**Background**

A polar research institute surveys glaciers whose surface is too crevassed to send people onto. It needs a small wheeled exploration rover that carries cameras, a solar panel and a light sampling arm. Its own workshop refits each rover for the next campaign, so instruments and electronics change often. It wants 5 rovers a year.

**Goals**

- Drive at 0.4 m/s or more on firm snow and turn on the spot.
- Climb 20° slopes, and stand on a 30° slope with the power off.
- Survive a landing on two wheels at 3 g.
- Look round from at least 0.5 m above the ground.
- Notice a drop in the ground ahead in time to stop.
- Pick up samples of 0.2 kg and up to 30 mm across from level ground, at least 250 mm ahead of the body, and swing them at least 60° to either side.
- Run for 2 hours on a charge.
- Recharge while switched off, from the sun, from a vehicle's 12 V supply and from 220 V at the base.
- Offer a stop control on the rover itself. After a stop, nothing may move until someone deliberately resets it.

**Constraints**

- Two people lift it: at most 40 kg.
- It travels in a sledge bay 1,150 mm long, 650 mm wide and 900 mm high, with the arm pointing straight ahead at full reach.
- Ground clearance of at least 50 mm.
- Antarctic summer: down to −20 °C, with drifting snow and meltwater.
- Batteries must be replaceable in the field with the rover standing on its wheels.

---

**Turning on the spot sets the drives**

I start with the wheels, because mass, slope and turning all meet there. Tracks would carry better on soft snow, but they pack with ice and are hard to repair on a glacier. Four steered wheels would need four more drives and four more sealed joints. I choose four fixed wheels, each with its own motor, and steer by skidding.

Skidding costs torque. With a wheelbase of 400 mm and a track of 498 mm, each wheel must push with 400/√(400² + 498²) = 0.63 of its friction force. At the 40 kg limit, a friction of 1 and a 128 mm tyre radius, that is 98 × 0.63 × 0.128 = 7.9 N m. A 500 mm wheelbase would ask 8.9. Standing on 30° asks 40 × 9.81 × 0.5 × 0.128 / 4 = 6.3 N m a wheel.

A 12 V, 40 W motor with a 100:1 planetary gearbox gives 7.9 N m rated and 15 N m peak at 35 rpm, or 0.47 m/s. A spring-applied brake of 0.1 N m on the motor's tail holds 10 N m at the wheel without current.

The wheel could sit straight on the gearbox. A 3 g landing on two wheels at the 40 kg limit is 40 × 9.81 × 3 / 2 = 589 N each. Gearboxes of 42 mm aren't made for such side loads, so each wheel gets its own 15 mm stainless shaft in two 6002 bearings, and a jaw coupling passes torque only. The wheel's plane lies 30.5 mm outside the outer bearing's centre: 589 × 30.5 / 331 mm³ = 54 MPa in the shaft, whose 303 steel yields at 190 MPa or more. That bearing carries 589 × 54.5 / 24 = 1,340 N, under half its static rating. A lip seal runs outside the bearings.

Motor, gearbox, brake and encoder in line reach 185 mm inward from the wall. Two of them nearly fill the 384 mm frame, so the drives set the body's width.

Each housing bolts to a 6 mm plate of 6061 that spans from the lower rail to the upper one. The motor hangs behind it on a folded bracket. Folding alone can't place the gearbox well enough, so its seat is bored afterwards, in one set-up with two dowel holes.

**A body that opens**

Five rovers a year pay for no tooling. A folded or welded box would be quick, but the institute changes walls and fittings between campaigns. I build a frame of 35 × 35 × 4 mm aluminium angle, mitred at the corners, and bolt 2 mm sheet to it over a 3 mm floor. Printed PETG caps and blocks join the corners. Four millimetres take nearly six turns of an M4 thread, so most sheets screw straight into the frame. Sheet parts are laser-cut, sections sawn and drilled in jigs, axle parts turned, and awkward shapes printed.

Lithium batteries would save several kilograms, but they must not be charged when frozen. I take two 12 V, 12 Ah AGM blocks: 288 Wh, of which two hours at a mean 70 W use 140 Wh. They stand on the floor between the axles, 3.5 kg each, with the electronics on a shelf above. The shelf has a window over the batteries and the rear deck beam is cut back, so each block lifts straight out. The price is twenty screws in the rear deck. The deck sits on foam that is squeezed to 1 mm at washers. Its leads have slack loops, so it can be raised before they are unplugged.

The solar and 12 V chargers sit on the shelf. The 220 V charger stays outside and feeds a low-voltage socket, which keeps mains out of a wet metal box. All three feed the pack ahead of the isolator, so charging works with the rover off. The stop button drops a self-holding relay; drives, servos and dome camera lose power and the brakes close. Only the reset button pulls the relay in again.

**Seeing over the rover**

A single mast would stand where the front electronics box has to go, so I put a gantry over the front axle: two posts of 20 × 20 mm slotted extrusion, 310 mm apart, with a crossbar whose top is at 743 mm. A bought pan-tilt dome camera hangs ahead of the crossbar, 556 mm above the ground, where it also sees the arm at work. A small fixed camera stands on top.

The 10 W solar panel is on two posts over the rear axle. Its top is at 540 mm, just under the dome camera's axis. Tilted, it hides part of the view astern.

Two range finders look ahead and a third looks 30° down. That one meets level ground 313 mm ahead of the front axle. From 0.47 m/s on ice with a friction of 0.1, stopping takes 0.47² / (2 × 0.1 × 9.81) = 0.11 m, so about 0.2 m remains for reacting.

**Reaching the ground with small servos**

The arm's base bolts to the front, 227 mm up. Link and hand measure 148 + 78 = 226 mm, so with the shoulder at that height they would reach the ground only straight below it, if at all. A longer arm would load the servos more. Instead a crank carries the shoulder 90 mm outward, and a tube drops it to 162 mm. The fingers then reach the ground about 280 mm ahead of the body.

With the arm level, the sample asks 0.2 × 9.81 × 0.218 = 0.43 N m at the shoulder. Link and hand, at an estimated 0.41 kg, add 0.41 × 9.81 × 0.113 = 0.45 N m. The standard servo gives 1.5 N m rated. At the base a spindle in two bearings takes the bending. In shoulder and wrist, a bush in a bearing supports the side opposite the servo.

The gripper servo has to fit inside a slim hand: 8 mm wide, 0.28 N m rated. Shared between two fingers at 35 mm, that is 0.28 / (2 × 0.035) = 4 N a side. Rubber pads with a friction of 0.6 then hold 4.8 N against the sample's 2 N, before losses in the finger linkage. I expect about one and a half times the payload in practice.

The leads of shoulder, wrist and gripper pass a sealing grommet in the front plate, run in a sleeve over the crank, and hang in free loops past the joints that they cross.

**Building it up**

Floor, rails, corner blocks and side walls come first. Each axle is built on the bench, bolted on from outside and then coupled to its motor from inside. End walls, battery tray and loaded shelf follow, then the front deck, the batteries and the rear deck. Boxes, gantry, panel, arm and wheels come next, and the batteries are plugged in last. The branch fuses stay within reach behind a gasketed lid in the rear plate; each battery's own fuse sits on its terminal.

**Where the brief stands**

- Speed: met, 0.47 m/s. Turning on the spot: met by calculation for short turns, 7.9 N m at 40 kg against a peak of 15. The rated torque leaves no margin there, so the motors' heat in long turns is to be tested.
- Slopes: torque and brakes suffice at 40 kg. Climbing 20° asks 40 × 9.81 × 0.342 × 0.128 / 4 = 4.3 N m a wheel of the rated 7.9, which leaves 3.6 for the snow's drag; standing on 30° asks 6.3 of the brakes' 10. Grip is to be tested, since 20° needs a friction of 0.36 and 30° needs 0.58, which rubber won't find on bare ice. Each wheel is therefore ordered with 30 steel spikes screwed into its tread. They stand 1.2 mm out and leave 3.5 mm of rubber over the inner tube, and are to be tested for grip and turning torque.
- Landing at 3 g: shaft and bearings hold by calculation when the load is straight up; a sideways landing and the frame's joints are to be tested.
- View: met at 556 mm, through 350° of pan, with the gantry posts in the picture.
- Drop ahead: missed, except on level ground for an edge met squarely. Down a slippery slope the rover may not stop in time. The sensor watches the middle, so a hole in one wheel's path, or one under a snow bridge, is missed. Each front wheel needs its own down-looking range finder, with a port that the sensor controller doesn't have yet, and speed must fall with the slope, by a rule still to be worked out. On a slope too steep for the tyres' grip no speed is slow enough, so the rover must be kept off it. Will the institute accept that snow bridges stay hidden?
- Sampling: reach met at 280 mm and opening at about 40 mm. Swing is met at 80° left and 74° right, where the crank meets the radio housing. Holding 0.2 kg is to be tested with wet samples, and the arm should move slowly. Its servos have no brakes, and their limits are only in software.
- Two hours: met with a warm battery, missed with a cold one. At −20 °C an AGM block may give only half its charge, which leaves nothing spare, so this is to be tested. The low-voltage cut-off comes sooner still, so the battery tray needs insulating walls round it and a lid, their thickness to be worked out, and the blocks must be warmed before each run, also when the sun has charged them outdoors. Two hours at −20 °C are then to be tested.
- Charging from three sources while off: met. The sun is slow: 140 Wh takes 14 hours at 10 W.
- Stop and reset: met for the wheels, which are braked until the reset, and for the dome camera, which could still turn if it kept its power. Cutting it costs its picture, and the router's link too, since one converter feeds both. Missed for the arm: it can't be driven but may sink, since it has no brakes. Base, shoulder and wrist need brakes that close without current, whose weight must go into the shoulder's sum and whose size must leave 60° of swing past the front sensors.
- Mass: not shown. Batteries, wheels, drives, frame and sheets weigh about 31 kg, and with all the rest I estimate 37 to 38 kg, too near the 40 kg limit without a full weight list. The range finders, arm brakes and battery insulation must fit into the 2 to 3 kg that remain, or frame and sheets must become lighter.
- Sledge bay: met, 1,026 × 579 × 805 mm with the gripper closed.
- Clearance: met, 56 mm under the screw heads.
- Battery change on its wheels: met.
- Cold, snow and meltwater: to be tested.

**Crevasse edges, cold batteries and a loose arm**

The range finders for the wheels' paths, the rule for speed on slopes, the arm's brakes and the battery insulation aren't in the model that follows. All of them hold up its release.

design.py (build123d, millimetres) builds the pieces and their assembly, and ends with product, the parts list, where each made piece names the folder of its shop programs. Its other words: bodies: what moves as one, the first standing still; joins: how the copies of a body hold; joints: a tree, each at 0 in the pose drawn; stops: copies that meet at the end of a range; loops: pins that close a linkage; couples: gears, screws, belts and cables; rolls: how it runs on the floor; cables: drawn only; order: each copy with the way it comes from, and how far; show: about six seconds of the product at work; along: threaded on before the wire is fixed; yearly: how many are made in a year; spec: the ratings, loads, sizes and flows of such a product; drives: what moves each axis; tools: tool points with their payload; unit: two parts of one bought reducer or screw. Part 1 of 5:

FILE: design.py
"""Glacier rover: a skid-steered aluminium box on four trolley wheels, with a camera gantry, a solar panel and a sampling arm.

The front is -y and the robot's left is +x.
"""

import math
from functools import cache

from build123d import *


SIDES = (-1, 1)
RIGHT, LEFT, AHEAD, BEHIND, DOWN, UP = (-1, 0, 0), (1, 0, 0), (0, -1, 0), (0, 1, 0), (0, 0, -1), (0, 0, 1)
CLEAR = {2.2: 2.5, 2.9: 3.2, 3: 3.4, 4: 4.5, 5: 5.5, 6: 6.6, 8: 9}  # clearance hole for each screw
PILOT = {2.2: 1.75, 2.9: 2.3}  # pilot hole for each tapping screw
INSERT_D, INSERT_L = 5, 6  # heat-set insert M4 of the thin-walled kind, whose seat is 5 mm
CLINCH_HOLE, STANDOFF_HOLE, STANDOFF_L = {3: 4.2, 4: 5.4}, 4.2, 8
FLAT_WASHER = (5.3, 10, 1)  # ISO 7089 M5: bore, outside, thickness
WIDE_WASHERS = {4: (4.3, 12, 1.6), 5: (5.3, 15, 2)}  # DIN 7349, to bridge the extrusion's slot
GLAND = (15, 16.8, 22, 6.5)  # cable gland M12: flats, cap, height, bore
LEAD_GLAND, GLAND_FIT, GLAND_THREAD, GLAND_NUT = 12, 0.3, 8, (17, 5)
SHELF_GROMMET_HOLE, LEAD_HOLE, LOOM_HOLE, LOOM_PCD, SEAL_NECK = 30, 12, 16, 5.6, 6
USB_GROMMET_HOLE = 20  # the moulded plug passes it, and the slit grommet then closes round the lead
SENSOR_LEAD, USB_LEAD, BLUE_LEAD = 2.5, 3.5, 5

# Frame and covers
HALF_W, HALF_L, HALF_H, MID_Z = 192, 317, 142, 205
FRAME_BOTTOM, FRAME_TOP = MID_Z - HALF_H, MID_Z + HALF_H
LEG, WEB, MITRE_GAP = 35, 4, 0.5  # angle 35 x 35 x 4
SHEET, PLATE, TAPPED_PLATE, AXLE_PLATE = 2, 3, 4, 6  # thicknesses
GASKET, GASKET_FITTED = 1.5, FLAT_WASHER[2]  # soft closed-cell foam, drawn down to a washer at each screw
INSET, SEAM, NOTCH_GAP, BUTT_GAP = 16, 24, 1.5, 0.2  # from the frame's edge: sheet edge and screw line
CAP_T, CAP_REACH, CAP_END_LEG, CAP_SIDE_LEG, CAP_FILLET = 3, 52, 32, 24, 13
CAP_FAR, CAP_NEAR, CORNER_SCREW = 39, 13, 43
CAP_HOLES = [(CAP_FAR, CAP_NEAR), (CAP_NEAR, CAP_FAR)]
BLOCK_WALL = 6
RIB_Y = 100
TEE_HALF, TEE_BAR, TEE_STEM, TEE_REACH, TEE_FILLET = 29, 21, 14, 55, 12
TEE_PITCH, TEE_ROW, TEE_FAR, TEE_FLANK = 20, 12, 47, 25
TEE_HOLES = [(-TEE_PITCH, TEE_ROW), (TEE_PITCH, TEE_ROW), (0, TEE_FAR)]
RIB_HALF, RIB_END_HALF, RIB_END, RIB_SCREW = 11, 35, 24, 27
DECK_BEAM_W, FLOOR_BEAM_W, BEAM_SCREW_X, BEAM_SCREW_EDGE = 110, 26, 122, 47
DECK_SPLIT, SPLIT_SCREW = -62, (45, 9)
FLOOR_BEAM_ROW, FLOOR_BEAM_END = 26, (124, -25)  # cranked round the battery tray, with ends that close the floor's notches
DECK_TOP = FRAME_TOP + GASKET_FITTED + SHEET
PAIR = 22  # half the pitch of the screw pairs along the side rails
POST_END_SCREW, POST_SIDE_SCREW, END_WALL_SCREW, END_DECK_SCREWS = 45, 30, 80, (-125, -80, 80, 125)
WALL_CLIP = (-32, 164)

# Wheels and drives; z runs outward from the frame's side
AXLE_Y, TYRE_R, TYRE_HALF, WHEEL_Z = 200, 128, 40, 57
TREAD_BLOCKS, SIPE, LUG_RING_D, RIM_T, BEAD_R, RIM_BOLTS_PCD = 30, 1, 220, 1.5, 52, 66
SPIKE_D, SPIKE_L, SPIKE_OUT, SPIKE_TIP_R, SPIKE_Z = 4, 6, 1.2, 128.5, 9  # short enough to spare the inner tube
AXLE_PLATE_HALF, AXLE_PLATE_NECK, AXLE_PLATE_BORE, AXLE_RECESS = 52, 32, 28, 2
AXLE_TOP_SCREW = (11, 294)
HOUSING_D, FLANGE_D, FLANGE_T, FLANGE_PCD, HOUSING_END = 44, 72, 6, 58, 40
AXLE_BEARING = (15, 32, 9, 20.4)  # 6002, sealed, with grease for -40 C: bore, outside, width, inner ring
SPACER_L, SPACER_BORE, SEAL = 15, 27, (20, 30, 7)  # lip seal DIN 3760
INNER_BEARING_Z = -AXLE_RECESS
OUTER_BEARING_Z = INNER_BEARING_Z + AXLE_BEARING[2] + SPACER_L
COLLAR_Z = OUTER_BEARING_Z + AXLE_BEARING[2]
SEAL_Z = HOUSING_END - SEAL[2]
CLIP_GROOVE, CLIP_T = 12, 1.3  # E-clip DIN 6799
SHAFT_D, STUB_D, STUB_END, STUB_SHOULDER, SHAFT_END, END_THREAD_L = 15, 12, -22, -7, 66.5, 15
HUB_D, HUB_T, HUB_BOSS_D, HUB_END, WASHER_D, WASHER_T = 84, 12, 42, 70, 30, 5
HUB_Z, WASHER_Z = WHEEL_Z - RIM_T - HUB_T, SHAFT_END + 0.5
HUB_HOLE_D, HUB_HOLES_PCD = 14, 60
HUB_KEY, HUB_KEY_Z, STUB_KEY = (5, 18, 3), 55, (4, 12, 2.5)  # DIN 6885 A and B: width, length, depth in the shaft
COUPLING_D, COUPLING_HUB, COUPLING_GAP, COUPLING_Z = 30, 11, 13, -28.5
BRACKET_HALF, BRACKET_FOOT, BRACKET_W, BRACKET_SCREW, BEND_R = 29, 52, 50, (43, 14), 3
DOWEL_D, DOWEL_L, DOWEL_SLIP = 4, 10, 0.02  # ISO 2338; two centre each motor bracket on its axle plate
GEARBOX_Z, GEARBOX_D, GEARBOX_L, GEARBOX_PILOT, GEARBOX_PCD, GEAR_RATIO = -55, 42, 46, 25, 35, 100
MOTOR_D, MOTOR_L, BRAKE_D, BRAKE_L, ENCODER_L, OUTPUT_D = 45, 60, 36, 14, 10, 12

# Batteries and shelf
BATTERY, BATTERY_X, BATTERY_Y = (98, 151, 95), 49, 33  # AGM block 12 V 12 Ah
POLE_X, POLE_Y, POLE_D, POLE_H, POLE_THREAD = 30, 60, 12, 3, 8  # M5 screw terminals; plus lies toward +x
LUG_T, LUG_L, LUG_BARREL, PROBE_BARREL, FUSE_REACH, FUSE_H = 0.8, 16, 6.5, 4.4, 34, 14
BATTERY_WINDOW = ((-120, 120), (-48, 114))  # in the shelf; with the rear deck off, straps and batteries lift straight out through it
BATTERY_GAP, LINING, LINING_FREE, LINING_WINDOW = 1, 4, 6, (66, 107)
BATTERY_PAD, TRAY_PAD_Z, STRAP_PAD_Z = (22, 20, 2), 18, 50  # foam, squeezed to 1.5 against the case
TRAY_HALF_L, TRAY_HALF_W, TRAY_H, STRAP_W, STRAP_STATIONS, STRAP_STUD_X, STUD_L = 118, 77.5, 30, 24, (-20, 32), 111, 15
BATTERY_Z = FRAME_BOTTOM + SHEET + LINING
PILLAR_D, PILLAR_L, PILLAR_X, PILLAR_THREAD = 10, 150, 130, 12
SHELF_HALF_W, SHELF_HALF_L, SHELF_LIP = 150, 262, 16
SHELF_TOP = FRAME_BOTTOM + TAPPED_PLATE + PILLAR_L + SHEET
SHELF_WAYS = {"front": (0, -135), "rear": (0, 135)}
MODULE_EAR, MODULE_BASE, LARGE_CASE, SMALL_CASE = 6, 2, (64, 44, 22), (46, 32, 18)
MODULES = {  # length, width, height; then x, y and turn of each on the shelf
    "Motor driver": ((76, 60, 20), [(0, -222, 180), (-48, 211, 90)]),
    "Servo converter": (LARGE_CASE, [(72, -162, 180)]),
    "Logic converter": (SMALL_CASE, [(72, -116, 180)]),
    "Camera converter": (SMALL_CASE, [(72, -74, 180)]),
    "Battery guard": (SMALL_CASE, [(76, 135, 0)]),
    "Solar charger": ((70, 48, 22), [(-114, 212, 90)]),
    "Vehicle charger": (LARGE_CASE, [(-70, 138, 0)]),
}
PCB_T, PCB_EDGE, PCB_SPAN = 1.6, 4.5, 100
POWER_BOARD, POWER_BOARD_AT = (150, 104), (62, 208)  # its fuses stand in a row behind the service lid
POWER_PORTS = {"battery 1": (-62, -21), "battery 2": (-62, -34), "to isolator": (-54, -6), "from isolator": (-35, -19), "solar": (-66, 28), "mains": (-66, 19), "vehicle": (-66, 10),
               "front drive": (-39, 27), "rear drive": (-3, 27), "servos": (24, 27), "guard": (48, 27), "camera": (63, 27), "logic": (63, 15),
               "stop": (64, 4), "reset": (66, -32), "inhibit": (61, -46), "sense": (42, -45), **{f"brake {k + 1}": (-10 * k, -37) for k in range(4)}}
CONTROLLER, CONTROLLERS_AT = (84, 68), {"arm": (-100, -222, 180), "sensors": (100, -222, 0), "navigation": (-72, -90, 0)}  # x, y and turn
CONTROLLER_PORTS = {"logic": (-27, 27), "drive 1": (-15.5, 27), "link": (-3.5, 27), "bus": (8.5, 27), "sense": (23.5, 27), "rail": (-34, 0), "drive 2": (-14, 0),
                    "port 1": (-25.5, -27), "port 2": (-8.5, -27), "port 3": (8.5, -27), "port 4": (25.5, -27)}

# Front and rear plates: x and height of each fitting
EAR_T, EAR_R = 5, 5.5
TALL, TALL_AT, TALL_EAR, TALL_LID_SCREW = (38, 135, 38), (-112, 335.5), (25, -49.5), (13, 60)
SMALL, SMALL_AT, SMALL_EAR, SMALL_LID_SCREW = (32, 60, 18), (93, 266), (21.5, 0), (11, 25)
LID_T, CASE_WALL, WIRE_HOLE = 3, 2.4, 8
UPRIGHT, UPRIGHT_AT, UPRIGHT_EAR, UPRIGHT_WINDOW, UPRIGHT_SCREW = (22, 64, 19), (80, 183), 37, (11, 44), 26
RANGER, RANGER_AT, RANGER_EAR, RANGER_WINDOW, RANGER_SCREW = (60, 39, 23), (83, 120), 35, (35, 20), 21.5
SENSOR_WALL, SENSOR_RECESS = 10, 3
WEDGE_Z, WEDGE_TILT, WEDGE_FACE = 117, 30, (-17, 21)
ARM_WAY = (-39, 295)
BACKING_HALF, BACKING_Z, BACKING_SCREWS = 144, (106, 294), [(s * x, z) for s in SIDES for x, z in ((129, 138), (127, 262), (34, 140))]
SWITCH_Z, SOCKET_Z, STOP_X, ISOLATOR_X, SWITCH_HOLE = 270, 196, 62, 112, 22  # reset button and charge socket stand under the two switches
GUARD_L, GUARD_HALF, GUARD_H = 100, 35, 31  # its flanges stand out further than both knobs
SERVICE_AT, SERVICE_LID, SERVICE_OPENING, SERVICE_SCREW = (-54, 262), (168, 104), (136, 68), (75, 43)

# Deck fittings
FRONT_BOX, FRONT_BOX_AT, FRONT_BOX_LID = (196, 150, 82), (0, -200), 20
REAR_BOX, REAR_BOX_AT, REAR_BOX_LID = (140, 100, 52), (-28, 8), 17
BOX_WALL, BOX_RIM, BOX_TOWER = 2, 4, 9
FRONT_BOX_SCREWS, REAR_BOX_SCREWS = [(x, y) for x in (-72, 72) for y in (-52, 32)], [(-57, -24), (-57, 24), (53, -24), (53, 24)]
FRONT_BOX_WAY, REAR_BOX_WAY, BOX_WAY_D = (-40, 14), (-34, 0), 22
LID_HOLE, GPS_AERIAL, USB_HOLE = (-60, 9), (65, -6), (-14, 24)
GPS_AT, GPS_SCREW, BOX_CLIP, SIDE_CLIP, TERMINAL_AT, TERMINAL_SCREW = (-50.5, 46), 8.5, (15, 54), (21, 45), (-6, 52), (14.5, 7.5)
ROUTER, ROUTER_AT, COMPUTER_AT, COMPUTER_HOLES = (64, 56, 24), (20, -8), (34, 5), (29, 24.5)
CARRIER_T, CARRIER_BOSS = 3, 6
USB_SOCKET, USB_SHELL, USB_BODY = (-54, -19, 13), (12, 4.5, 12), (16, 8, 24)  # USB-A
VENT, VENT_AT, VENT_SCREW, VENT_D = (84, 70, 3), (0, 208), (35, 28), 40
MEMBRANE_D, MEMBRANE_T, LID_SEAL, LID_GROOVE = 54, 0.4, 2, (2.6, 1.4)
SOLAR_WAY, CHARGING_WAY = (-58, 270), (-34, 270)

# Gantry and panel; extrusion 20 x 20 with 6 mm slots
BAR, BAR_CORE, BAR_THREAD, SLOT_NUT_L, BAR_FIT = 20, 4.2, 16, 10, 0.3
POST_X, GANTRY_Y, GANTRY_TOP, CROSSBAR_L = 155, -200, 743, 330
SOCKET, FOOT_T = 30, 5
CLEVIS_FIT = 0.2  # play in the slots of the panel heads and the webcam mount, which their bolts draw shut
FOOT, FOOT_SCREW, FOOT_H, FOOT_PINCH, GUSSET_T, GUSSET_REACH = (50, 126), (13, 54), 67, 36, 9, 50
POST_Z = DECK_TOP + FOOT_T
POST_L = GANTRY_TOP - BAR - POST_Z
TIE_Z = 584
DOME_X, DOME_Y, DOME_Z, DOME_PAN, DOME_TILT = -13, -328, 556, 75, 80
CAMERA_ARM_X, CAMERA_ARM_L, CAMERA_BAR_L, CAMERA_REAR_BOLT, CAMERA_FRONT_BOLT = 35, 80, 90, 12, 22
CAMERA_BAR_Y = GANTRY_Y - BAR - CAMERA_ARM_L
CEILING_T, CEILING_TOP = 12, GANTRY_TOP - BAR - DOME_Z
CAMERA_BOLTS = [(s * x, y) for s in SIDES for x, y in ((CAMERA_ARM_X, GANTRY_Y - BAR / 2 - CAMERA_REAR_BOLT), (CAMERA_FRONT_BOLT, CAMERA_BAR_Y))]
BALL_R, BALL_HALF, BALL_CORNER, BALL_SNOUT, DOME_WALL, BALL_GAP = 41, 38, 26, 31, 2.5, 1
ANTENNA_ROOT, ANTENNA_RISE, ANTENNA_L = (32, 78, 108), 41, 126
LAMPS = [(-11, 25), (0, 26.5), (11, 25), (-22, 12), (22, 12), (-22, -12), (22, -12), (0, -25)]
LOBES, LOBE_D, CHEEK_R, CHEEK_SEAM, WALL_PLATE_SCREWS = [(-12, -31), (12, -31)], 13, 22, 0.6, (121, 144)
STEPPER_OFFSET, PAN_MOTOR_Z, TILT_MOTOR_Y = 8, 72, -29
WEBCAM_AT, WEBCAM_D, WEBCAM_L, WEBCAM_PIVOT, WEBCAM_STEM, CLEVIS_W = (5, -18, 45), 32, 42, 23, 6, 20
PANEL, PANEL_Y, PANEL_TOP, PANEL_FLANGE = (410, 190, 17), 209, 540, 15
PANEL_POST_X, PANEL_PIVOT_Y, PANEL_PIVOT_Z, PANEL_SWING = 102, 200, 485, 30
HEAD_W, HEAD_R, HEAD_DROP, HEAD_SOCKET, HEAD_SLOT_DROP, HEAD_PINCH, TONGUE_T, TONGUE_HALF = 32, 24, 57, 30, 21, 44, 12, 19
PANEL_FOOT, PANEL_FOOT_SCREW, PANEL_FOOT_H, PANEL_FOOT_PINCH = 56, 21, 25, 15
PANEL_STRAP_W, PANEL_STRAP_SCREW, TONGUE_SCREW = 24, 87, 26
TONGUE_RISE = PANEL_TOP - PANEL[2] - TAPPED_PLATE - PANEL_PIVOT_Z
PANEL_POST_L = PANEL_PIVOT_Z - HEAD_DROP + HEAD_SOCKET - POST_Z

# Arm; heights on the base are taken from the seam between its two housings
BASE_OUT, BASE_Z, BASE_HALF, BASE_FRONT, BASE_DEPTH, BASE_HEAD, BASE_HUB_D, BASE_HUB = 38, 227, 31, 33, 67, 39, 30, 48
BASE_EAR_X, BASE_EAR_Z, HEAD_EAR_Z, BASE_SCREW, BASE_WIRE_Z = 37, -27, 16, (24, -26), -22
DRAIN_D, BASE_DRAINS = 4, [(0, 10), (0, -24)]  # one under each chamber of the servo's housing
ARM_YAW, LINK_DROP, WRIST_LIFT = 19, 21, 13
ARM_BEARING = (15, 24, 5, 17.9)  # 6802
ARM_BEARING_SEAT = ARM_BEARING[1] - 0.05  # pressed into the print, and captive between its shoulder and the spindle, crank or bush
RING_SHOULDER, RING_RELIEF = 17.5, 21  # what touches the inner ring only, and the outer ring only
SERVO, SERVO_AXIS, SERVO_LUG, SERVO_TOP, SERVO_HOLES = (40, 20, 40.4), 10, 3, 9.7, [(x, y) for x in (-34, 14) for y in (-5, 5)]  # standard servo, holes 48 x 10
HORN_D, HORN_T, HORN_FACE, HORN_SCREW = 20, 3, 15.8, 7
SPINDLE_Z, SPINDLE_FOOT_D, SPINDLE_TOP, SPINDLE_FLATS, SPINDLE_THREAD, LOWER_BEARING_Z = 19.3, 23, 70, 12, 12, 26
CRANK_R, CRANK_W, CRANK_Z, CRANK_H, CLAMP_D, CLAMP_DROP, CLAMP_SCREW_Z = 90, 22, 50, 30, 38, 3, 60
TUBE_D, TUBE_WALL, TUBE_SEAT, TUBE_FIT = 22, 4, 28, 0.25
SHOULDER_Z, LINK_L = -65, 148
FORK_ROOT, FORK_END, FORK_HALF_W, FORK_HALF_H, FORK_SLOT, FORK_THROAT, FORK_SCREW, FORK_TIE = 75, 24, 22, 18, 10, 42, 62, 39.5
TONGUE_W, HORN_SCREW_SEAT, BUSH_D, BUSH_SINK = 9, -1.2, 25, 1
BLOCK_X, BLOCK_HALF_W, BLOCK_SCREW = (31, 63), 19, 51
POST_TUBE_Z = SHOULDER_Z + FORK_ROOT - TUBE_SEAT
POST_TUBE_L = CRANK_Z - CLAMP_DROP + TUBE_SEAT - POST_TUBE_Z
LINK_TUBE_X = BLOCK_X[1] - TUBE_SEAT
LINK_TUBE_L = LINK_L - FORK_ROOT + TUBE_SEAT - LINK_TUBE_X
HAND_TOP, HAND_NOSE, HAND_HALF, PALM_T, PALM_SCREW_X, FINGER_GAP = 20, 43, 13.5, 6, 12.5, 0.3  # the nose is kept full to hold the servo
FINGER_X, FINGER_Y, FINGER_T, FINGER_W, FINGER_ELBOW, FINGER_TIP = 35, 6, 9, 8, (14, 15), 43
FINGER_HUB, FINGER_PIN, FINGER_SQUARE, FINGER_ROOM, GRIP_RANGE = 5.8, 5, 4, 27, (-20.5, 7)
KNUCKLE_D, KNUCKLE_NECK, KNUCKLE_NOSE, KNUCKLE_HUB, KNUCKLE_PLAY = 4.5, 3.2, 1.5, 4, 0.3
PRONG_ROOT, PRONG_TIP, PRONG_HALF = 3.9, 7.1, 5.2
PAD, PAD_X, PAD_SINK = (24, 8, 2), 31.5, 0.5  # rubber on each finger's gripping face, out to its tip
GRIP_SERVO, GRIP_SERVO_AXIS, GRIP_SERVO_Z, GRIP_SERVO_TURN = (23.5, 8, 16.8), 5.5, 0.8, -18
BASE_LEAD_SLOT, GRIP_LEAD_SLOT = 3.5, 2.4  # the servos slide in with their leads in these


# ---------------------------------------------------------------- Features that many pieces share

def at(origin, z_dir=UP, x_dir=None):
    """A place with its z axis along z_dir."""
    return Location(Plane(origin=origin, z_dir=z_dir, x_dir=x_dir))


def span(size):
    return -size / 2, size / 2


def four(x, y):
    """The four corners of a centred pattern."""
    return [(a * x, b * y) for a in SIDES for b in SIDES]


def circle_of(pcd, count=4, start=45):
    return [(pcd / 2 * math.cos(a := math.radians(start + k * 360 / count)), pcd / 2 * math.sin(a)) for k in range(count)]


def outline(*corners, mode=Mode.ADD):
    """A polygon in the open sketch; a third number rounds that corner."""
    points = [c[:2] for c in corners]
    turn = sum(a[0] * b[1] - a[1] * b[0] for a, b in zip(points, points[1:] + points[:1]))
    with BuildSketch() as shape:
        Polygon(*(points if turn > 0 else points[::-1]), align=None)
        for x, y, radius in (c for c in corners if len(c) == 3 and c[2]):
            fillet(shape.vertices().sort_by_distance((x, y, 0))[0], radius)
    add(shape.sketch, mode=mode)


def circles(points, d, mode=Mode.SUBTRACT):
    """Round holes in the open sketch."""
    with Locations(*points):
        Circle(d / 2, mode=mode)


def window(x, y, radius):
    """An opening between limits in the open sketch."""
    outline((x[0], y[0], radius), (x[1], y[0], radius), (x[1], y[1], radius), (x[0], y[1], radius), mode=Mode.SUBTRACT)


def slab(x, y, z, radius=0, mode=Mode.ADD):
    """A block between limits, with its upright edges rounded."""
    with BuildSketch(Plane.XY.offset(z[0])) as plan:
        outline((x[0], y[0], radius), (x[1], y[0], radius), (x[1], y[1], radius), (x[0], y[1], radius))
    extrude(plan.sketch, z[1] - z[0], dir=UP, mode=mode)


def boss(points, along, d, length, mode=Mode.ADD):
    with Locations(*[at(p, along) for p in points]):
        Cylinder(d / 2, length, align=(Align.CENTER, Align.CENTER, Align.MIN), mode=mode)


def bore(points, along, d, depth):
    boss(points, along, d, depth, Mode.SUBTRACT)


def tapped(point, along, d, pitch, length):
    """A blind thread, in a core hole that runs three pitches deeper and ends in the drill's point."""
    core, depth = d - pitch, length + 3 * pitch
    with BuildPart() as tool:
        turned((0, 0), (d, 0), (d, length), (core, length), (core, depth), (0, depth + 0.3 * core))
    add(at(point, along) * tool.part, mode=Mode.SUBTRACT)


def turned(*profile, mode=Mode.ADD):
    """A body of revolution about z from (diameter, z) corners; a third number rounds that corner."""
    with BuildSketch(Plane.XZ) as section:
        outline(*[(d / 2, *rest) for d, *rest in profile])
    revolve(section.sketch, Axis.Z, mode=mode)


def hexagon(flats, z, mode=Mode.ADD):
    with BuildSketch(Plane.XY.offset(z[0])) as plan:
        RegularPolygon(flats / 2, 6, major_radius=False)
    extrude(plan.sketch, z[1] - z[0], dir=UP, mode=mode)


def lifted(points, z):
    return [(x, y, z) for x, y in points]


def bent(middle, thickness, width):
    """Sheet folded along y; middle is the line through its thickness in x and z."""
    with BuildSketch(Plane.XZ) as section:
        with BuildLine():
            FilletPolyline(*middle, radius=BEND_R + thickness / 2)
        trace(line_width=thickness)
    extrude(section.sketch, width / 2, both=True)


# ---------------------------------------------------------------- Frame

RIBS = [s * RIB_Y for s in SIDES]
AXLES = [s * AXLE_Y for s in SIDES]
TEE_STATIONS = [y + s * TEE_PITCH for y in RIBS for s in SIDES]
AXLE_STATIONS = [y + s * PAIR for y in AXLES for s in SIDES]
DECK_STATIONS = [0, *(y + s * FOOT_SCREW[1] for y in AXLES for s in SIDES)]
BEAM_HALF, RIB_REACH = HALF_W - LEG - BUTT_GAP, HALF_H - LEG - BUTT_GAP

# Each rail: half its length, then (station, distance from the edge, diameter) on its first and second flange; 4 is tapped M4
RAILS = {
    "Side rail": (HALF_L,
                  [*((y, TEE_ROW, 4) for y in TEE_STATIONS), *((s * PAIR, SEAM, 4) for s in SIDES), *((y, SEAM, CLEAR[4]) for y in AXLE_STATIONS)],
                  [*((y, TEE_ROW, 4) for y in TEE_STATIONS), *((y, SEAM, 4) for y in DECK_STATIONS)]),
    "End rail": (HALF_W, [(s * END_WALL_SCREW, SEAM, 4) for s in SIDES], [(x, SEAM, 4) for x in END_DECK_SCREWS]),
    "Corner post": (HALF_H, [(s * POST_END_SCREW, SEAM, 4) for s in SIDES], [(s * POST_SIDE_SCREW, SEAM, 4) for s in SIDES]),
}


def rail_holes(name):
    """Mouth, direction and diameter of each hole in a rail."""
    half, first, second = RAILS[name]
    ends = [(s * (half - CAP_FAR), CAP_NEAR, CLEAR[4]) for s in SIDES]
    return [((x, v, 0), UP, d) for x, v, d in first + ends] + [((x, 0, v), BEHIND, d) for x, v, d in second + ends]


def rail(name):
    """An angle along x with a compound mitre at each end, so that three meet under a cap."""
    half = RAILS[name][0]
    with BuildPart() as part:
        with BuildSketch(Plane.YZ):
            outline((0, 0), (LEG, 0), (LEG, WEB), (WEB, WEB), (WEB, LEG), (0, LEG))
        extrude(amount=half, both=True)
        for s in SIDES:
            split(bisect_by=Plane((s * (half - MITRE_GAP), 0, 0), z_dir=(s, 1, 1)), keep=Keep.BOTTOM)
        for mouth, along, d in rail_holes(name):
            bore([mouth], along, d, WEB)
    return part.part


@cache
def make_side_rail():
    return rail("Side rail")


@cache
def make_end_rail():
    return rail("End rail")


@cache
def make_corner_post():
    return rail("Corner post")


def cap_face(leg, radius, gap=0):
    """The L of a corner cap, from the frame's corner."""
    reach, leg = CAP_REACH + gap, leg + gap
    return [(-CAP_T, -CAP_T), (reach, -CAP_T), (reach, leg), (leg, leg, max(radius - gap, 0)), (leg, reach), (-CAP_T, reach)]


def tee_face(gap=0):
    """The T of an edge bracket, from the frame's edge."""
    half = [(TEE_HALF + gap, -CAP_T), (TEE_HALF + gap, TEE_BAR + gap), (TEE_STEM + gap, TEE_BAR + gap, TEE_FILLET - gap), (TEE_STEM + gap, TEE_REACH + gap, 4 + gap)]
    return half + [(-u, *rest) for u, *rest in half[::-1]]


@cache
def make_corner_cap():
    with BuildPart() as part:
        for plane, leg, radius in ((Plane.XZ, CAP_END_LEG, 0), (Plane.ZY, CAP_SIDE_LEG, CAP_FILLET), (Plane.YX, CAP_SIDE_LEG, CAP_FILLET)):
            with BuildSketch(plane):
                outline(*cap_face(leg, radius))
                circles(CAP_HOLES, CLEAR[4])
            extrude(amount=CAP_T)
        ridges = [e for e in part.edges() if sum(abs(v + CAP_T) < 0.01 for v in e.center()) == 2]
        chamfer(ridges, 1)
    return part.part


@cache
def make_corner_block():
    inside = WEB + BLOCK_WALL
    pad = LEG + 0.5
    with BuildPart() as part:
        slab((WEB, CAP_REACH), (WEB, CAP_REACH), (WEB, CAP_REACH))
        slab((inside, CAP_REACH), (inside, CAP_REACH), (inside, CAP_REACH), mode=Mode.SUBTRACT)
        for plane in (Plane.YZ.offset(pad), Plane.XZ.offset(-CAP_REACH)):
            with BuildSketch(plane):
                outline((WEB, pad), (WEB, CAP_REACH), (0, CAP_REACH), (0, pad + WEB))
            extrude(amount=CAP_REACH - pad)
        for mouth, along in BLOCK_INSERTS:
            bore([mouth], along, INSERT_D, inside)
    return part.part


BLOCK_INSERTS = [*(hole for u, v in CAP_HOLES for hole in (((u, WEB, v), BEHIND), ((WEB, u, v), LEFT), ((u, v, WEB), UP))),
                 ((CORNER_SCREW, 0, CORNER_SCREW), BEHIND), ((0, CORNER_SCREW, CORNER_SCREW), LEFT)]


@cache
def make_edge_bracket():
    with BuildPart() as part:
        for plane, way in ((Plane.XY, -1), (Plane.XZ, 1)):
            with BuildSketch(plane):
                outline(*tee_face())
                circles(TEE_HOLES, CLEAR[4])
            extrude(amount=way * CAP_T)
        chamfer(part.edges().filter_by(Axis.X).sort_by_distance((0, -CAP_T, -CAP_T))[0], 1)
    return part.part


RIB_SCREWS = [(0, s * RIB_SCREW) for s in SIDES]
RIB_FLANK_SCREWS = four(TEE_FLANK, HALF_H - TEE_FAR)


@cache
def make_rib():
    quarter = [(RIB_HALF, RIB_REACH - RIB_END, 8), (RIB_END_HALF, RIB_REACH - RIB_END, 3), (RIB_END_HALF, RIB_REACH, 2)]
    half = [(u, -v, r) for u, v, r in quarter[::-1]] + quarter
    with BuildPart() as part:
        with BuildSketch():
            outline(*half, *[(-u, v, r) for u, v, r in half[::-1]])
            circles([*RIB_SCREWS, *RIB_FLANK_SCREWS, *((0, s * (HALF_H - TEE_FAR)) for s in SIDES)], 4)
        extrude(amount=TAPPED_PLATE)
    return part.part


BEAM_TEE_SCREWS = [(s * (HALF_W - TEE_FAR), 0) for s in SIDES]
FOOT_INNER_X = POST_X - FOOT_SCREW[0]
BEAM_MIDDLE_SCREWS = [(s * BEAM_SCREW_X, 0) for s in SIDES]
BEAM_EDGE_SCREWS = [(s * BEAM_SCREW_X, BEAM_SCREW_EDGE) for s in SIDES]
BEAM_FOOT_SCREWS = [(s * FOOT_INNER_X, GANTRY_Y + FOOT_SCREW[1] + RIB_Y) for s in SIDES]
BEAM_SPLIT_SCREWS = [(x, DECK_SPLIT + RIB_Y + v) for x, v in four(*SPLIT_SCREW)]
BEAM_WINDOW_X, BEAM_WINDOW_Y = (6, 113), (-44, 21)
REAR_BEAM_SCREWS = [(x, -v) for x, v in BEAM_MIDDLE_SCREWS + BEAM_EDGE_SCREWS + BEAM_FOOT_SCREWS]
FLOOR_BEAM_SCREWS = [(x, FLOOR_BEAM_ROW) for x in (-70, 0, 70)]


@cache
def make_deck_beam():
    with BuildPart() as part:
        with BuildSketch():
            RectangleRounded(2 * BEAM_HALF, DECK_BEAM_W, 2)
            circles(BEAM_TEE_SCREWS + BEAM_MIDDLE_SCREWS + BEAM_EDGE_SCREWS + BEAM_FOOT_SCREWS + BEAM_SPLIT_SCREWS, 4)
            for s in SIDES:
                window([s * x for x in BEAM_WINDOW_X], BEAM_WINDOW_Y, 12)
        extrude(amount=TAPPED_PLATE)
    return part.part


@cache
def make_rear_beam():
    """It is cut back between its ends, so that the batteries pass."""
    with BuildPart() as part:
        with BuildSketch():
            RectangleRounded(2 * BEAM_HALF, DECK_BEAM_W, 2)
            circles(BEAM_TEE_SCREWS + REAR_BEAM_SCREWS, 4)
            window(span(2 * BEAM_WINDOW_X[1]), (-DECK_BEAM_W, BATTERY_WINDOW[1][1] - RIB_Y), 12)
        extrude(amount=TAPPED_PLATE)
    return part.part


@cache
def make_floor_beam():
    (near, far), (crank, end) = [FLOOR_BEAM_ROW + v for v in span(FLOOR_BEAM_W)], FLOOR_BEAM_END
    half = [(crank, near, 4), (crank, end, 2), (BEAM_HALF, end, 2), (BEAM_HALF, far, 2)]
    with BuildPart() as part:
        with BuildSketch():
            outline(*half, *[(-x, y, r) for x, y, r in half[::-1]])
            circles(BEAM_TEE_SCREWS + FLOOR_BEAM_SCREWS, 4)
            circles([(s * PILLAR_X, FLOOR_BEAM_ROW) for s in SIDES], CLEAR[5])
        extrude(amount=TAPPED_PLATE)
    return part.part


# ---------------------------------------------------------------- Covers

# The seams of walls, floor, caps, sensor housings, switch guard and deck boxes, and the axle flanges with their screws, are bedded in non-setting sealant; it is not drawn

def cover(half_u, half_v, leg, radius, tees=(), turn=0):
    """A sheet's outline on one face of the frame, notched round the caps and edge brackets."""
    with BuildSketch() as sheet:
        Rectangle(2 * (half_u - INSET), 2 * (half_v - INSET))
        for a, b in four(1, 1):
            outline(*[(a * (half_u - u), b * (half_v - v), *r) for u, v, *r in cap_face(leg, radius, NOTCH_GAP)], mode=Mode.SUBTRACT)
        for station in tees:
            for b in SIDES:
                outline(*[(station + u, b * (half_v - v), *r) for u, v, *r in tee_face(NOTCH_GAP)], mode=Mode.SUBTRACT)
    return sheet.sketch.rotate(Axis.Z, turn)


def raised(points, by=MID_Z):
    return [(u, v + by) for u, v in points]


# Screws through the walls, as (along the wall, height)
SIDE_SCREWS = raised([*four(PAIR, HALF_H - SEAM), *four(HALF_L - SEAM, POST_SIDE_SCREW), *((y, v) for y in RIBS for _, v in RIB_SCREWS)])
SIDE_AXLE_SCREWS = raised([(y, s * (HALF_H - SEAM)) for y in AXLE_STATIONS for s in SIDES])
SIDE_RIB_SCREWS = raised([(y + u, v) for y in RIBS for u, v in RIB_FLANK_SCREWS])
SIDE_TOP_SCREWS = [(y + s * AXLE_TOP_SCREW[0], AXLE_TOP_SCREW[1]) for y in AXLES for s in SIDES]
SIDE_CORNER_SCREWS = raised(four(HALF_L - CORNER_SCREW, HALF_H - CORNER_SCREW))
END_SCREWS = raised([*four(END_WALL_SCREW, HALF_H - SEAM), *four(HALF_W - SEAM, POST_END_SCREW)])
END_CORNER_SCREWS = raised(four(HALF_W - CORNER_SCREW, HALF_H - CORNER_SCREW))
EAR_SCREWS = [
    *((TALL_AT[0] + s * TALL_EAR[0], TALL_AT[1] + TALL_EAR[1]) for s in SIDES),
    *((SMALL_AT[0] + s * SMALL_EAR[0], SMALL_AT[1]) for s in SIDES),
    *((UPRIGHT_AT[0], UPRIGHT_AT[1] + s * UPRIGHT_EAR) for s in SIDES),
    *((a * RANGER_AT[0] + s * RANGER_EAR, RANGER_AT[1]) for a in SIDES for s in SIDES),
    *((s * RANGER_EAR, WEDGE_Z) for s in SIDES),
    *((s * BASE_EAR_X, BASE_Z + z) for z in (BASE_EAR_Z, HEAD_EAR_Z) for s in SIDES),
]
FRONT_WIRES = {"radio": (TALL_AT[0], TALL_AT[1] + TALL_EAR[1] - 4), "inertial": (SMALL_AT[0], SMALL_AT[1] - 16), "upright": UPRIGHT_AT,
               "right": (-RANGER_AT[0], RANGER_AT[1]), "left": RANGER_AT, "ground": (0, WEDGE_Z - 2), "base": (0, BASE_Z + BASE_WIRE_Z)}


@cache
def make_side_plate():
    with BuildPart() as part:
        with BuildSketch():
            with Locations((0, MID_Z)):
                add(cover(HALF_L, HALF_H, CAP_SIDE_LEG, CAP_FILLET, RIBS))
            circles(SIDE_SCREWS + SIDE_AXLE_SCREWS + SIDE_RIB_SCREWS + SIDE_TOP_SCREWS + SIDE_CORNER_SCREWS, CLEAR[4])
            circles([(y, TYRE_R) for y in AXLES], HOUSING_D + 1)
            circles([(y + u, TYRE_R + v) for y in AXLES for u, v in circle_of(FLANGE_PCD)], CLEAR[5])
            circles([WALL_CLIP], CLEAR[3])
        extrude(amount=SHEET)
    return part.part


def end_cover():
    with Locations((0, MID_Z)):
        add(cover(HALF_W, HALF_H, CAP_END_LEG, 0))
    circles(END_SCREWS + END_CORNER_SCREWS, CLEAR[4])


@cache
def make_front_plate():
    with BuildPart() as part:
        with BuildSketch():
            end_cover()
            circles(EAR_SCREWS + BACKING_SCREWS, CLEAR[4])
            circles(FRONT_WIRES.values(), WIRE_HOLE)
            circles([ARM_WAY], LOOM_HOLE)
        extrude(amount=SHEET)
    return part.part


SWITCHES, SOCKETS = [[(x, z) for x in (STOP_X, ISOLATOR_X)] for z in (SWITCH_Z, SOCKET_Z)]
SERVICE_SCREWS = [(k * SERVICE_SCREW[0], s * SERVICE_SCREW[1]) for k in (-1, 0, 1) for s in SIDES]
GUARD_LINE = [(-GUARD_HALF, GUARD_H), (-GUARD_HALF, SHEET / 2), (GUARD_HALF, SHEET / 2), (GUARD_HALF, GUARD_H)]


@cache
def make_rear_plate():
    with BuildPart() as part:
        with BuildSketch():
            end_cover()
            circles(SWITCHES + SOCKETS, SWITCH_HOLE + 0.3)
            with Locations(SERVICE_AT):
                RectangleRounded(*SERVICE_OPENING, 8, mode=Mode.SUBTRACT)
                circles(SERVICE_SCREWS, CLINCH_HOLE[4])
        extrude(amount=SHEET)
    return part.part


@cache
def make_service_lid():
    with BuildPart() as part:
        with BuildSketch():
            RectangleRounded(*SERVICE_LID, 6)
            circles(SERVICE_SCREWS, CLEAR[4])
        extrude(amount=SHEET)
    return part.part


@cache
def make_service_gasket():
    with BuildPart() as part:
        with BuildSketch():
            RectangleRounded(*SERVICE_LID, 6)
            RectangleRounded(*SERVICE_OPENING, 8, mode=Mode.SUBTRACT)
            circles(SERVICE_SCREWS, FLAT_WASHER[1])
        extrude(amount=GASKET)
    return part.part


@cache
def make_switch_guard():
    """A channel that the stop button and the isolator clamp to the rear plate."""
    with BuildPart() as part:
        bent(GUARD_LINE, SHEET, GUARD_L)
        bore([(0, y, 0) for y in span(ISOLATOR_X - STOP_X)], UP, SWITCH_HOLE + 0.3, SHEET)
    return part.part


BACKING_WINDOWS = [((-132, -52), (152, 250)), ((94, 132), (152, 238)), ((-16, 56), (256, 282)), ((-26, 26), (150, 190))]


@cache
def make_backing_plate():
    low, high = BACKING_Z
    half = [(BACKING_HALF - 16, low, 3), (BACKING_HALF, low + 24, 6), (BACKING_HALF, high, 3)]
    with BuildPart() as part:
        with BuildSketch():
            outline(*half, *[(-x, z, r) for x, z, r in half[::-1]])
            circles(EAR_SCREWS + BACKING_SCREWS, 4)
            circles(FRONT_WIRES.values(), WIRE_HOLE)
            circles([ARM_WAY], 2 * LOOM_HOLE)
            for x, z in BACKING_WINDOWS:
                window(x, z, 10)
        extrude(amount=TAPPED_PLATE)
    return part.part


# Screws through floor and deck, as (x, y)
EDGE_SCREWS = [*((s * (HALF_W - SEAM), y) for s in SIDES for y in DECK_STATIONS), *((x, s * (HALF_L - SEAM)) for s in SIDES for x in END_DECK_SCREWS)]
FLOOR_SCREWS = EDGE_SCREWS + [(x, s * (RIB_Y + v)) for x, v in FLOOR_BEAM_SCREWS for s in SIDES]
PILLARS, STRAP_STUDS = four(PILLAR_X, RIB_Y + FLOOR_BEAM_ROW), [(s * STRAP_STUD_X, y) for y in STRAP_STATIONS for s in SIDES]
GANTRY_FOOT_SCREWS = [(s * POST_X + u, GANTRY_Y + v) for s in SIDES for u, v in four(*FOOT_SCREW)]
PANEL_FOOT_SCREWS = [(s * PANEL_POST_X + u, PANEL_PIVOT_Y + v) for s in SIDES for u, v in four(PANEL_FOOT_SCREW, PANEL_FOOT_SCREW)]
BOX_SCREWS = [(x + u, y + v) for (x, y), holes in ((FRONT_BOX_AT, FRONT_BOX_SCREWS), (REAR_BOX_AT, REAR_BOX_SCREWS)) for u, v in holes]
BOX_WAYS = [(x + u, y + v) for (x, y), (u, v) in ((FRONT_BOX_AT, FRONT_BOX_WAY), (REAR_BOX_AT, REAR_BOX_WAY))]
VENT_SCREWS = [(VENT_AT[0] + u, VENT_AT[1] + v) for u, v in four(*VENT_SCREW)]
DECK_SCREWS = [p for p in EDGE_SCREWS if p not in GANTRY_FOOT_SCREWS]
DECK_BEAM_SCREWS = [*((x, v - RIB_Y) for x, v in BEAM_MIDDLE_SCREWS + BEAM_EDGE_SCREWS + BEAM_SPLIT_SCREWS), *((x, RIB_Y + v) for x, v in REAR_BEAM_SCREWS)]
DECK_NUTS = [*((s * FOOT_INNER_X, GANTRY_Y - FOOT_SCREW[1]) for s in SIDES), *PANEL_FOOT_SCREWS, *BOX_SCREWS]
DECK_HOLES = DECK_SCREWS + DECK_BEAM_SCREWS + [p for p in GANTRY_FOOT_SCREWS if p not in DECK_NUTS]


def deck_cover():
    add(cover(HALF_L, HALF_W, CAP_SIDE_LEG, CAP_FILLET, RIBS, 90))


@cache
def make_floor():
    with BuildPart() as part:
        with BuildSketch():
            deck_cover()
            circles(FLOOR_SCREWS, CLEAR[4])
            circles(PILLARS, CLEAR[5])
            circles(STRAP_STUDS, 5)
        extrude(amount=PLATE)
    return part.part


def deck(front, rear):
    """The part of the deck between two stations."""
    with BuildPart() as part:
        with BuildSketch():
            deck_cover()
            circles(DECK_HOLES, CLEAR[4])
            circles(DECK_NUTS, CLINCH_HOLE[4])
            circles(BOX_WAYS, BOX_WAY_D)
            circles(VENT_SCREWS, CLINCH_HOLE[3])
            circles([VENT_AT], VENT_D)
            circles([SOLAR_WAY], LEAD_HOLE)
            circles([CHARGING_WAY], LEAD_GLAND + GLAND_FIT)
            outline((-HALF_W, front), (HALF_W, front), (HALF_W, rear), (-HALF_W, rear), mode=Mode.INTERSECT)
        extrude(amount=SHEET)
    return part.part


@cache
def make_front_deck():
    return deck(-HALF_L, DECK_SPLIT - BUTT_GAP)


@cache
def make_rear_deck():
    return deck(DECK_SPLIT + BUTT_GAP, HALF_L)


@cache
def make_deck_gasket():
    edge, end, pad = HALF_W - LEG, HALF_L - LEG, BEAM_WINDOW_X[1]
    near, far = RIB_Y - DECK_BEAM_W / 2, RIB_Y + DECK_BEAM_W / 2
    front = [(edge, -end), (edge, -far), (pad, -far), (pad, BEAM_WINDOW_Y[1] - RIB_Y)]
    rear = [(edge, -near), (edge, near), (pad, near), (pad, far), (edge, far), (edge, end)]
    with BuildPart() as part:
        with BuildSketch():
            deck_cover()
            circles(DECK_HOLES, FLAT_WASHER[1])
            for half in (front, rear):
                outline(*[(x, y, 3) for x, y in half], *[(-x, y, 3) for x, y in half[::-1]], mode=Mode.SUBTRACT)
        extrude(amount=GASKET)
    return part.part


# ---------------------------------------------------------------- Wheel drives

AXLE_PLATE_LOW, AXLE_PLATE_HIGH = FRAME_BOTTOM + WEB + 1 - TYRE_R, FRAME_TOP - WEB - 1 - TYRE_R
REBATE_LOW, REBATE_HIGH = MID_Z - RIB_REACH - TYRE_R, MID_Z + RIB_REACH - TYRE_R
AXLE_PLATE_BOLTS = raised(four(PAIR, HALF_H - SEAM), MID_Z - TYRE_R)
AXLE_PLATE_M4 = [(s * AXLE_TOP_SCREW[0], AXLE_TOP_SCREW[1] - TYRE_R) for s in SIDES]
AXLE_PLATE_M5 = circle_of(FLANGE_PCD) + four(*BRACKET_SCREW)
DOWELS = [(s * BRACKET_SCREW[0], 0) for s in SIDES]


@cache
def make_axle_plate():
    half = [(AXLE_PLATE_HALF, AXLE_PLATE_LOW, 4), (AXLE_PLATE_HALF, 36, 10), (AXLE_PLATE_NECK, 80, 20), (AXLE_PLATE_NECK, AXLE_PLATE_HIGH, 4)]
    with BuildPart() as part:
        with BuildSketch():
            outline(*half, *[(-x, y, r) for x, y, r in half[::-1]])
            Circle(AXLE_PLATE_BORE / 2, mode=Mode.SUBTRACT)
            circles(AXLE_PLATE_BOLTS, CLEAR[4])
            circles(AXLE_PLATE_M4, 4)
            circles(AXLE_PLATE_M5, 5)
            with Locations((0, 100)):
                SlotOverall(108, 36, rotation=90, mode=Mode.SUBTRACT)
        extrude(amount=-AXLE_PLATE)
        for ends in ((AXLE_PLATE_LOW, REBATE_LOW), (REBATE_HIGH, AXLE_PLATE_HIGH)):
            slab(span(2 * AXLE_PLATE_HALF), ends, (-WEB, 0), mode=Mode.SUBTRACT)
        bore([(0, 0, 0)], DOWN, HOUSING_D, AXLE_RECESS)
        bore(lifted(DOWELS, 0), DOWN, DOWEL_D, AXLE_PLATE)
    return part.part


HOUSING_START, SPIGOT_D = 0.1 - AXLE_RECESS, HOUSING_D - 0.05


@cache
def make_axle_housing():
    """The bearings' outer rings slide into an H7 seat, which closes on them in the cold; shoulder, spacer and axle plate locate them."""
    seat, face = AXLE_BEARING[1], SHEET + FLANGE_T
    with BuildPart() as part:
        turned((seat + 1, HOUSING_START), (SPIGOT_D - 1, HOUSING_START), (SPIGOT_D, HOUSING_START + 0.5), (SPIGOT_D, SHEET), (FLANGE_D - 1, SHEET), (FLANGE_D, SHEET + 0.5),
               (FLANGE_D, face - 0.5), (FLANGE_D - 1, face), (HOUSING_D, face, 1), (HOUSING_D, HOUSING_END - 1), (HOUSING_D - 2, HOUSING_END),
               (SEAL[1] + 1, HOUSING_END), (SEAL[1], HOUSING_END - 0.5), (SEAL[1], SEAL_Z), (SPACER_BORE, SEAL_Z), (SPACER_BORE, COLLAR_Z), (seat, COLLAR_Z), (seat, HOUSING_START + 0.5))
        bore(lifted(circle_of(FLANGE_PCD), SHEET), UP, CLEAR[5], FLANGE_T)
    return part.part


SPACER_D = AXLE_BEARING[1] - 0.1


@cache
def make_bearing_spacer():
    with BuildPart() as part:
        turned((SPACER_BORE, 0), (SPACER_D - 0.6, 0), (SPACER_D, 0.3), (SPACER_D, SPACER_L - 0.3), (SPACER_D - 0.6, SPACER_L), (SPACER_BORE, SPACER_L))
    return part.part


JOURNAL_D, HUB_SEAT_D, STUB_SEAT_D = SHAFT_D + 0.01, SHAFT_D - 0.02, STUB_D - 0.02  # the journal is m5
GROOVE_Z = INNER_BEARING_Z - CLIP_T - 0.05
STUB_KEY_Z, STUB_KEYSEAT = STUB_END + STUB_KEY[1] / 2, (STUB_KEY[0], STUB_KEY[1] + STUB_KEY[0], STUB_KEY[2])  # open to the shaft's end, where the spider keeps the key in


def keyseat(key, z, shaft_d):
    width, length, depth = key
    with BuildSketch(Plane.YZ.offset(shaft_d / 2 - depth)) as plan:
        with Locations((0, z)):
            SlotOverall(length, width, rotation=90)
    extrude(plan.sketch, depth + 1, mode=Mode.SUBTRACT)


@cache
def make_wheel_shaft():
    with BuildPart() as part:
        turned((0, STUB_END), (STUB_SEAT_D - 1, STUB_END), (STUB_SEAT_D, STUB_END + 0.5), (STUB_SEAT_D, STUB_SHOULDER), (SHAFT_D - 1, STUB_SHOULDER), (JOURNAL_D, STUB_SHOULDER + 0.5),
               (JOURNAL_D, GROOVE_Z), (CLIP_GROOVE, GROOVE_Z), (CLIP_GROOVE, INNER_BEARING_Z), (JOURNAL_D, INNER_BEARING_Z), (JOURNAL_D, COLLAR_Z), (SEAL[0], COLLAR_Z),
               (SEAL[0], HUB_Z - 1.5), (SEAL[0] - 1, HUB_Z), (HUB_SEAT_D, HUB_Z), (HUB_SEAT_D, SHAFT_END - 0.5), (HUB_SEAT_D - 1, SHAFT_END), (0, SHAFT_END))
        keyseat(HUB_KEY, HUB_KEY_Z, SHAFT_D)
        keyseat(STUB_KEYSEAT, STUB_KEY_Z, STUB_D)
        tapped((0, 0, SHAFT_END), DOWN, 6, 1, END_THREAD_L)
    return part.part


def keyway_top(key, shaft_d):
    return shaft_d / 2 + key[0] - key[2] + 0.3


HUB_PILOT_D, RIM_BOLTS = HUB_BOSS_D - 0.1, circle_of(RIM_BOLTS_PCD, start=0)

@cache
def make_hub():
    face = HUB_Z + HUB_T
    with BuildPart() as part:
        turned((SHAFT_D + 1, HUB_Z), (HUB_D - 2, HUB_Z), (HUB_D, HUB_Z + 1), (HUB_D, face - 1), (HUB_D - 2, face), (HUB_PILOT_D, face), (HUB_PILOT_D, HUB_END - 1), (HUB_PILOT_D - 2, HUB_END),
               (WASHER_D + 3, HUB_END), (WASHER_D + 3, WASHER_Z), (SHAFT_D, WASHER_Z), (SHAFT_D, HUB_Z + 0.5))
        slab((0, keyway_top(HUB_KEY, SHAFT_D)), span(HUB_KEY[0]), (HUB_Z, WASHER_Z), mode=Mode.SUBTRACT)
        bore(lifted(RIM_BOLTS, HUB_Z), UP, 8, HUB_T)
        bore(lifted(circle_of(HUB_HOLES_PCD), HUB_Z), UP, HUB_HOLE_D, HUB_T)
    return part.part


END_SINK_D = 13.6  # takes the head of ISO 10642 M6


@cache
def make_end_washer():
    with BuildPart() as part:
        turned((CLEAR[6], 0), (WASHER_D, 0), (WASHER_D, WASHER_T - 1.5), (WASHER_D - 3, WASHER_T), (END_SINK_D, WASHER_T), (CLEAR[6], WASHER_T - (END_SINK_D - CLEAR[6]) / 2))
    return part.part


BRACKET_LINE = [(s * x, z) for s, row in ((-1, 1), (1, -1)) for x, z in
                [(BRACKET_FOOT, -AXLE_PLATE - PLATE / 2), (BRACKET_HALF, -AXLE_PLATE - PLATE / 2), (BRACKET_HALF, GEARBOX_Z + PLATE / 2)][::row]]


@cache
def make_motor_bracket():
    """The dowel holes and the gearbox's seat, H7, are finished in one set-up after folding."""
    with BuildPart() as part:
        bent(BRACKET_LINE, PLATE, BRACKET_W)
        bore(lifted(four(*BRACKET_SCREW), -AXLE_PLATE), DOWN, CLEAR[5], PLATE)
        bore(lifted(DOWELS, -AXLE_PLATE), DOWN, DOWEL_D + DOWEL_SLIP, PLATE)
        bore([(0, 0, GEARBOX_Z)], UP, GEARBOX_PILOT, PLATE)
        bore(lifted(circle_of(GEARBOX_PCD), GEARBOX_Z), UP, CLEAR[4], PLATE)
    return part.part


@cache
def make_gearbox():
    pilot = GEARBOX_PILOT - 0.04
    with BuildPart() as part:
        turned((OUTPUT_D + 0.06, 2), (pilot - 0.6, 2), (pilot, 1.7), (pilot, 0), (GEARBOX_D - 1, 0), (GEARBOX_D, -0.5), (GEARBOX_D, -GEARBOX_L), (35, -GEARBOX_L), (35, -10), (OUTPUT_D + 0.06, -10))
        bore(lifted(circle_of(GEARBOX_PCD), 0), DOWN, 4, 7)
    return part.part


@cache
def make_gearbox_output():  # the planet carriers as one body
    with BuildPart() as part:
        turned((0, 20), (OUTPUT_D - 1, 20), (OUTPUT_D, 19.5), (OUTPUT_D, -10.1), (33, -10.1), (33, 2 - GEARBOX_L), (10, 2 - GEARBOX_L), (10, 12 - GEARBOX_L), (0, 12 - GEARBOX_L))
        slab((OUTPUT_D / 2 - 1, OUTPUT_D / 2 + 1.5), span(STUB_KEY[0]), (4, 19.5))
    return part.part


@cache
def make_motor_stator():
    with BuildPart() as part:
        turned((5.06, 0), (MOTOR_D, 0, 2), (MOTOR_D, -MOTOR_L, 2), (5.06, -MOTOR_L), (5.06, 4 - MOTOR_L), (MOTOR_D - 4, 4 - MOTOR_L), (MOTOR_D - 4, -46), (31, -46), (31, -10),
               (MOTOR_D - 4, -10), (MOTOR_D - 4, -4), (5.06, -4))
        for s in SIDES:
            slab(span(4.8), sorted((s * 20, s * 21)), (-MOTOR_L - 7, 2 - MOTOR_L))
    return part.part


@cache
def make_motor_rotor():  # with the brake's disc and the encoder's magnet
    disc, tail = -MOTOR_L - 2.5, -MOTOR_L - BRAKE_L
    with BuildPart() as part:
        turned((0, 11), (9, 11), (9, 2), (5, 2), (5, -4.1), (10, -4.1), (10, -8), (30, -11), (30, -45), (13, -49), (13, 4.1 - MOTOR_L), (5, 4.1 - MOTOR_L),
               (5, disc), (28, disc), (28, disc - 2), (5, disc - 2), (5, tail - 3), (16, tail - 3), (16, tail - 6), (0, tail - 6))
    return part.part


@cache
def make_wheel_brake():
    """Springs close it on the rotor's disc whenever its coil has no current; it is drawn released."""
    with BuildPart() as part:
        turned((6, 0), (BRAKE_D, 0), (BRAKE_D, -BRAKE_L, 0.5), (6, -BRAKE_L), (6, -4.6), (29, -4.6), (29, -2.4), (6, -2.4))
    return part.part


@cache
def make_wheel_encoder():
    with BuildPart() as part:
        turned((31, 0), (34, 0), (34, -ENCODER_L, 2), (0, -ENCODER_L), (0, 1.5 - ENCODER_L), (31, 1.5 - ENCODER_L))
        slab((15.5, 20), span(12), (2 - ENCODER_L, -1))
    return part.part


def sector(start, end, inner, outer, z):
    """A jaw between two angles."""
    with BuildSketch(Plane.XZ.rotated((0, 0, start))) as section:
        outline((inner, z[0]), (outer, z[0]), (outer, z[1]), (inner, z[1]))
    revolve(section.sketch, Axis.Z, end - start)


def coupling_hub(bore_d, key_w, key_top, turn, screw_way):
    """Half of a jaw coupling, 30 x 35; its jaws point to +z."""
    with BuildPart() as part:
        boss([(0, 0, -COUPLING_GAP / 2)], DOWN, COUPLING_D, COUPLING_HUB)
        for k in range(3):
            sector(turn + 120 * k - 18, turn + 120 * k + 18, 8, COUPLING_D / 2 - 0.2, (-COUPLING_GAP / 2, COUPLING_GAP / 2 - 1.5))
        bore([(0, 0, -COUPLING_GAP / 2)], DOWN, bore_d, COUPLING_HUB)
        slab((0, key_top), span(key_w), (-COUPLING_GAP / 2 - COUPLING_HUB, -COUPLING_GAP / 2), mode=Mode.SUBTRACT)
        bore([(0, 0, -(COUPLING_GAP + COUPLING_HUB) / 2)], screw_way, 4, COUPLING_D)
    return part.part


@cache
def make_motor_coupling():
    return coupling_hub(OUTPUT_D, STUB_KEY[0], keyway_top(STUB_KEY, OUTPUT_D), 0, BEHIND)


@cache
def make_shaft_coupling():
    return coupling_hub(STUB_D, STUB_KEY[0], keyway_top(STUB_KEY, STUB_D), 60, AHEAD)


@cache
def make_coupling_spider():
    with BuildPart() as part:
        turned((8, -COUPLING_GAP / 2), (15.6, -COUPLING_GAP / 2), (15.6, COUPLING_GAP / 2), (8, COUPLING_GAP / 2))
        for k in range(6):
            sector(60 * k + 18, 60 * k + 42, 7, COUPLING_D / 2 - 0.5, span(COUPLING_GAP - 2))
    return part.part


@cache
def make_shaft_seal():
    lip, outside, width = SEAL[0], SEAL[1] + 0.2, SEAL[2]
    with BuildPart() as part:
        turned((outside, 0), (outside, width), (lip, width), (lip, 2), (lip + 3, 1.5), (lip + 3, width - 2), (outside - 3, width - 2), (outside - 3, 0))
    return part.part


# The valve points outward, midway between two bolts
VALVE_TURN = 45
VALVE_MOUTH, VALVE_WAY = Vector(BEAD_R + 4, 0, 9).rotate(Axis.Z, VALVE_TURN), Vector(-0.8, 0, 0.6).rotate(Axis.Z, VALVE_TURN)


@cache
def make_rim():
    """Two pressed halves, welded back to back, so that the wheel comes off with its tyre inflated."""
    t = RIM_T / 2
    with BuildLine() as middle:
        FilletPolyline((HUB_BOSS_D / 2 + t, t), (44.5, t), (46.5, 14), (BEAD_R - t, 17), (BEAD_R - t, 29 + t), (62, 29 + t), (65, 33), radius=2.5)
    with BuildPart() as part:
        with BuildSketch(Plane.XZ):
            add(Face(middle.wire().offset_2d(t)))
            mirror(about=Plane.XZ)
        revolve(axis=Axis.Z)
        bore(lifted(RIM_BOLTS, -RIM_T), UP, CLEAR[8], 2 * RIM_T)
        bore([VALVE_MOUTH], VALVE_WAY, 7, 20)
    return part.part
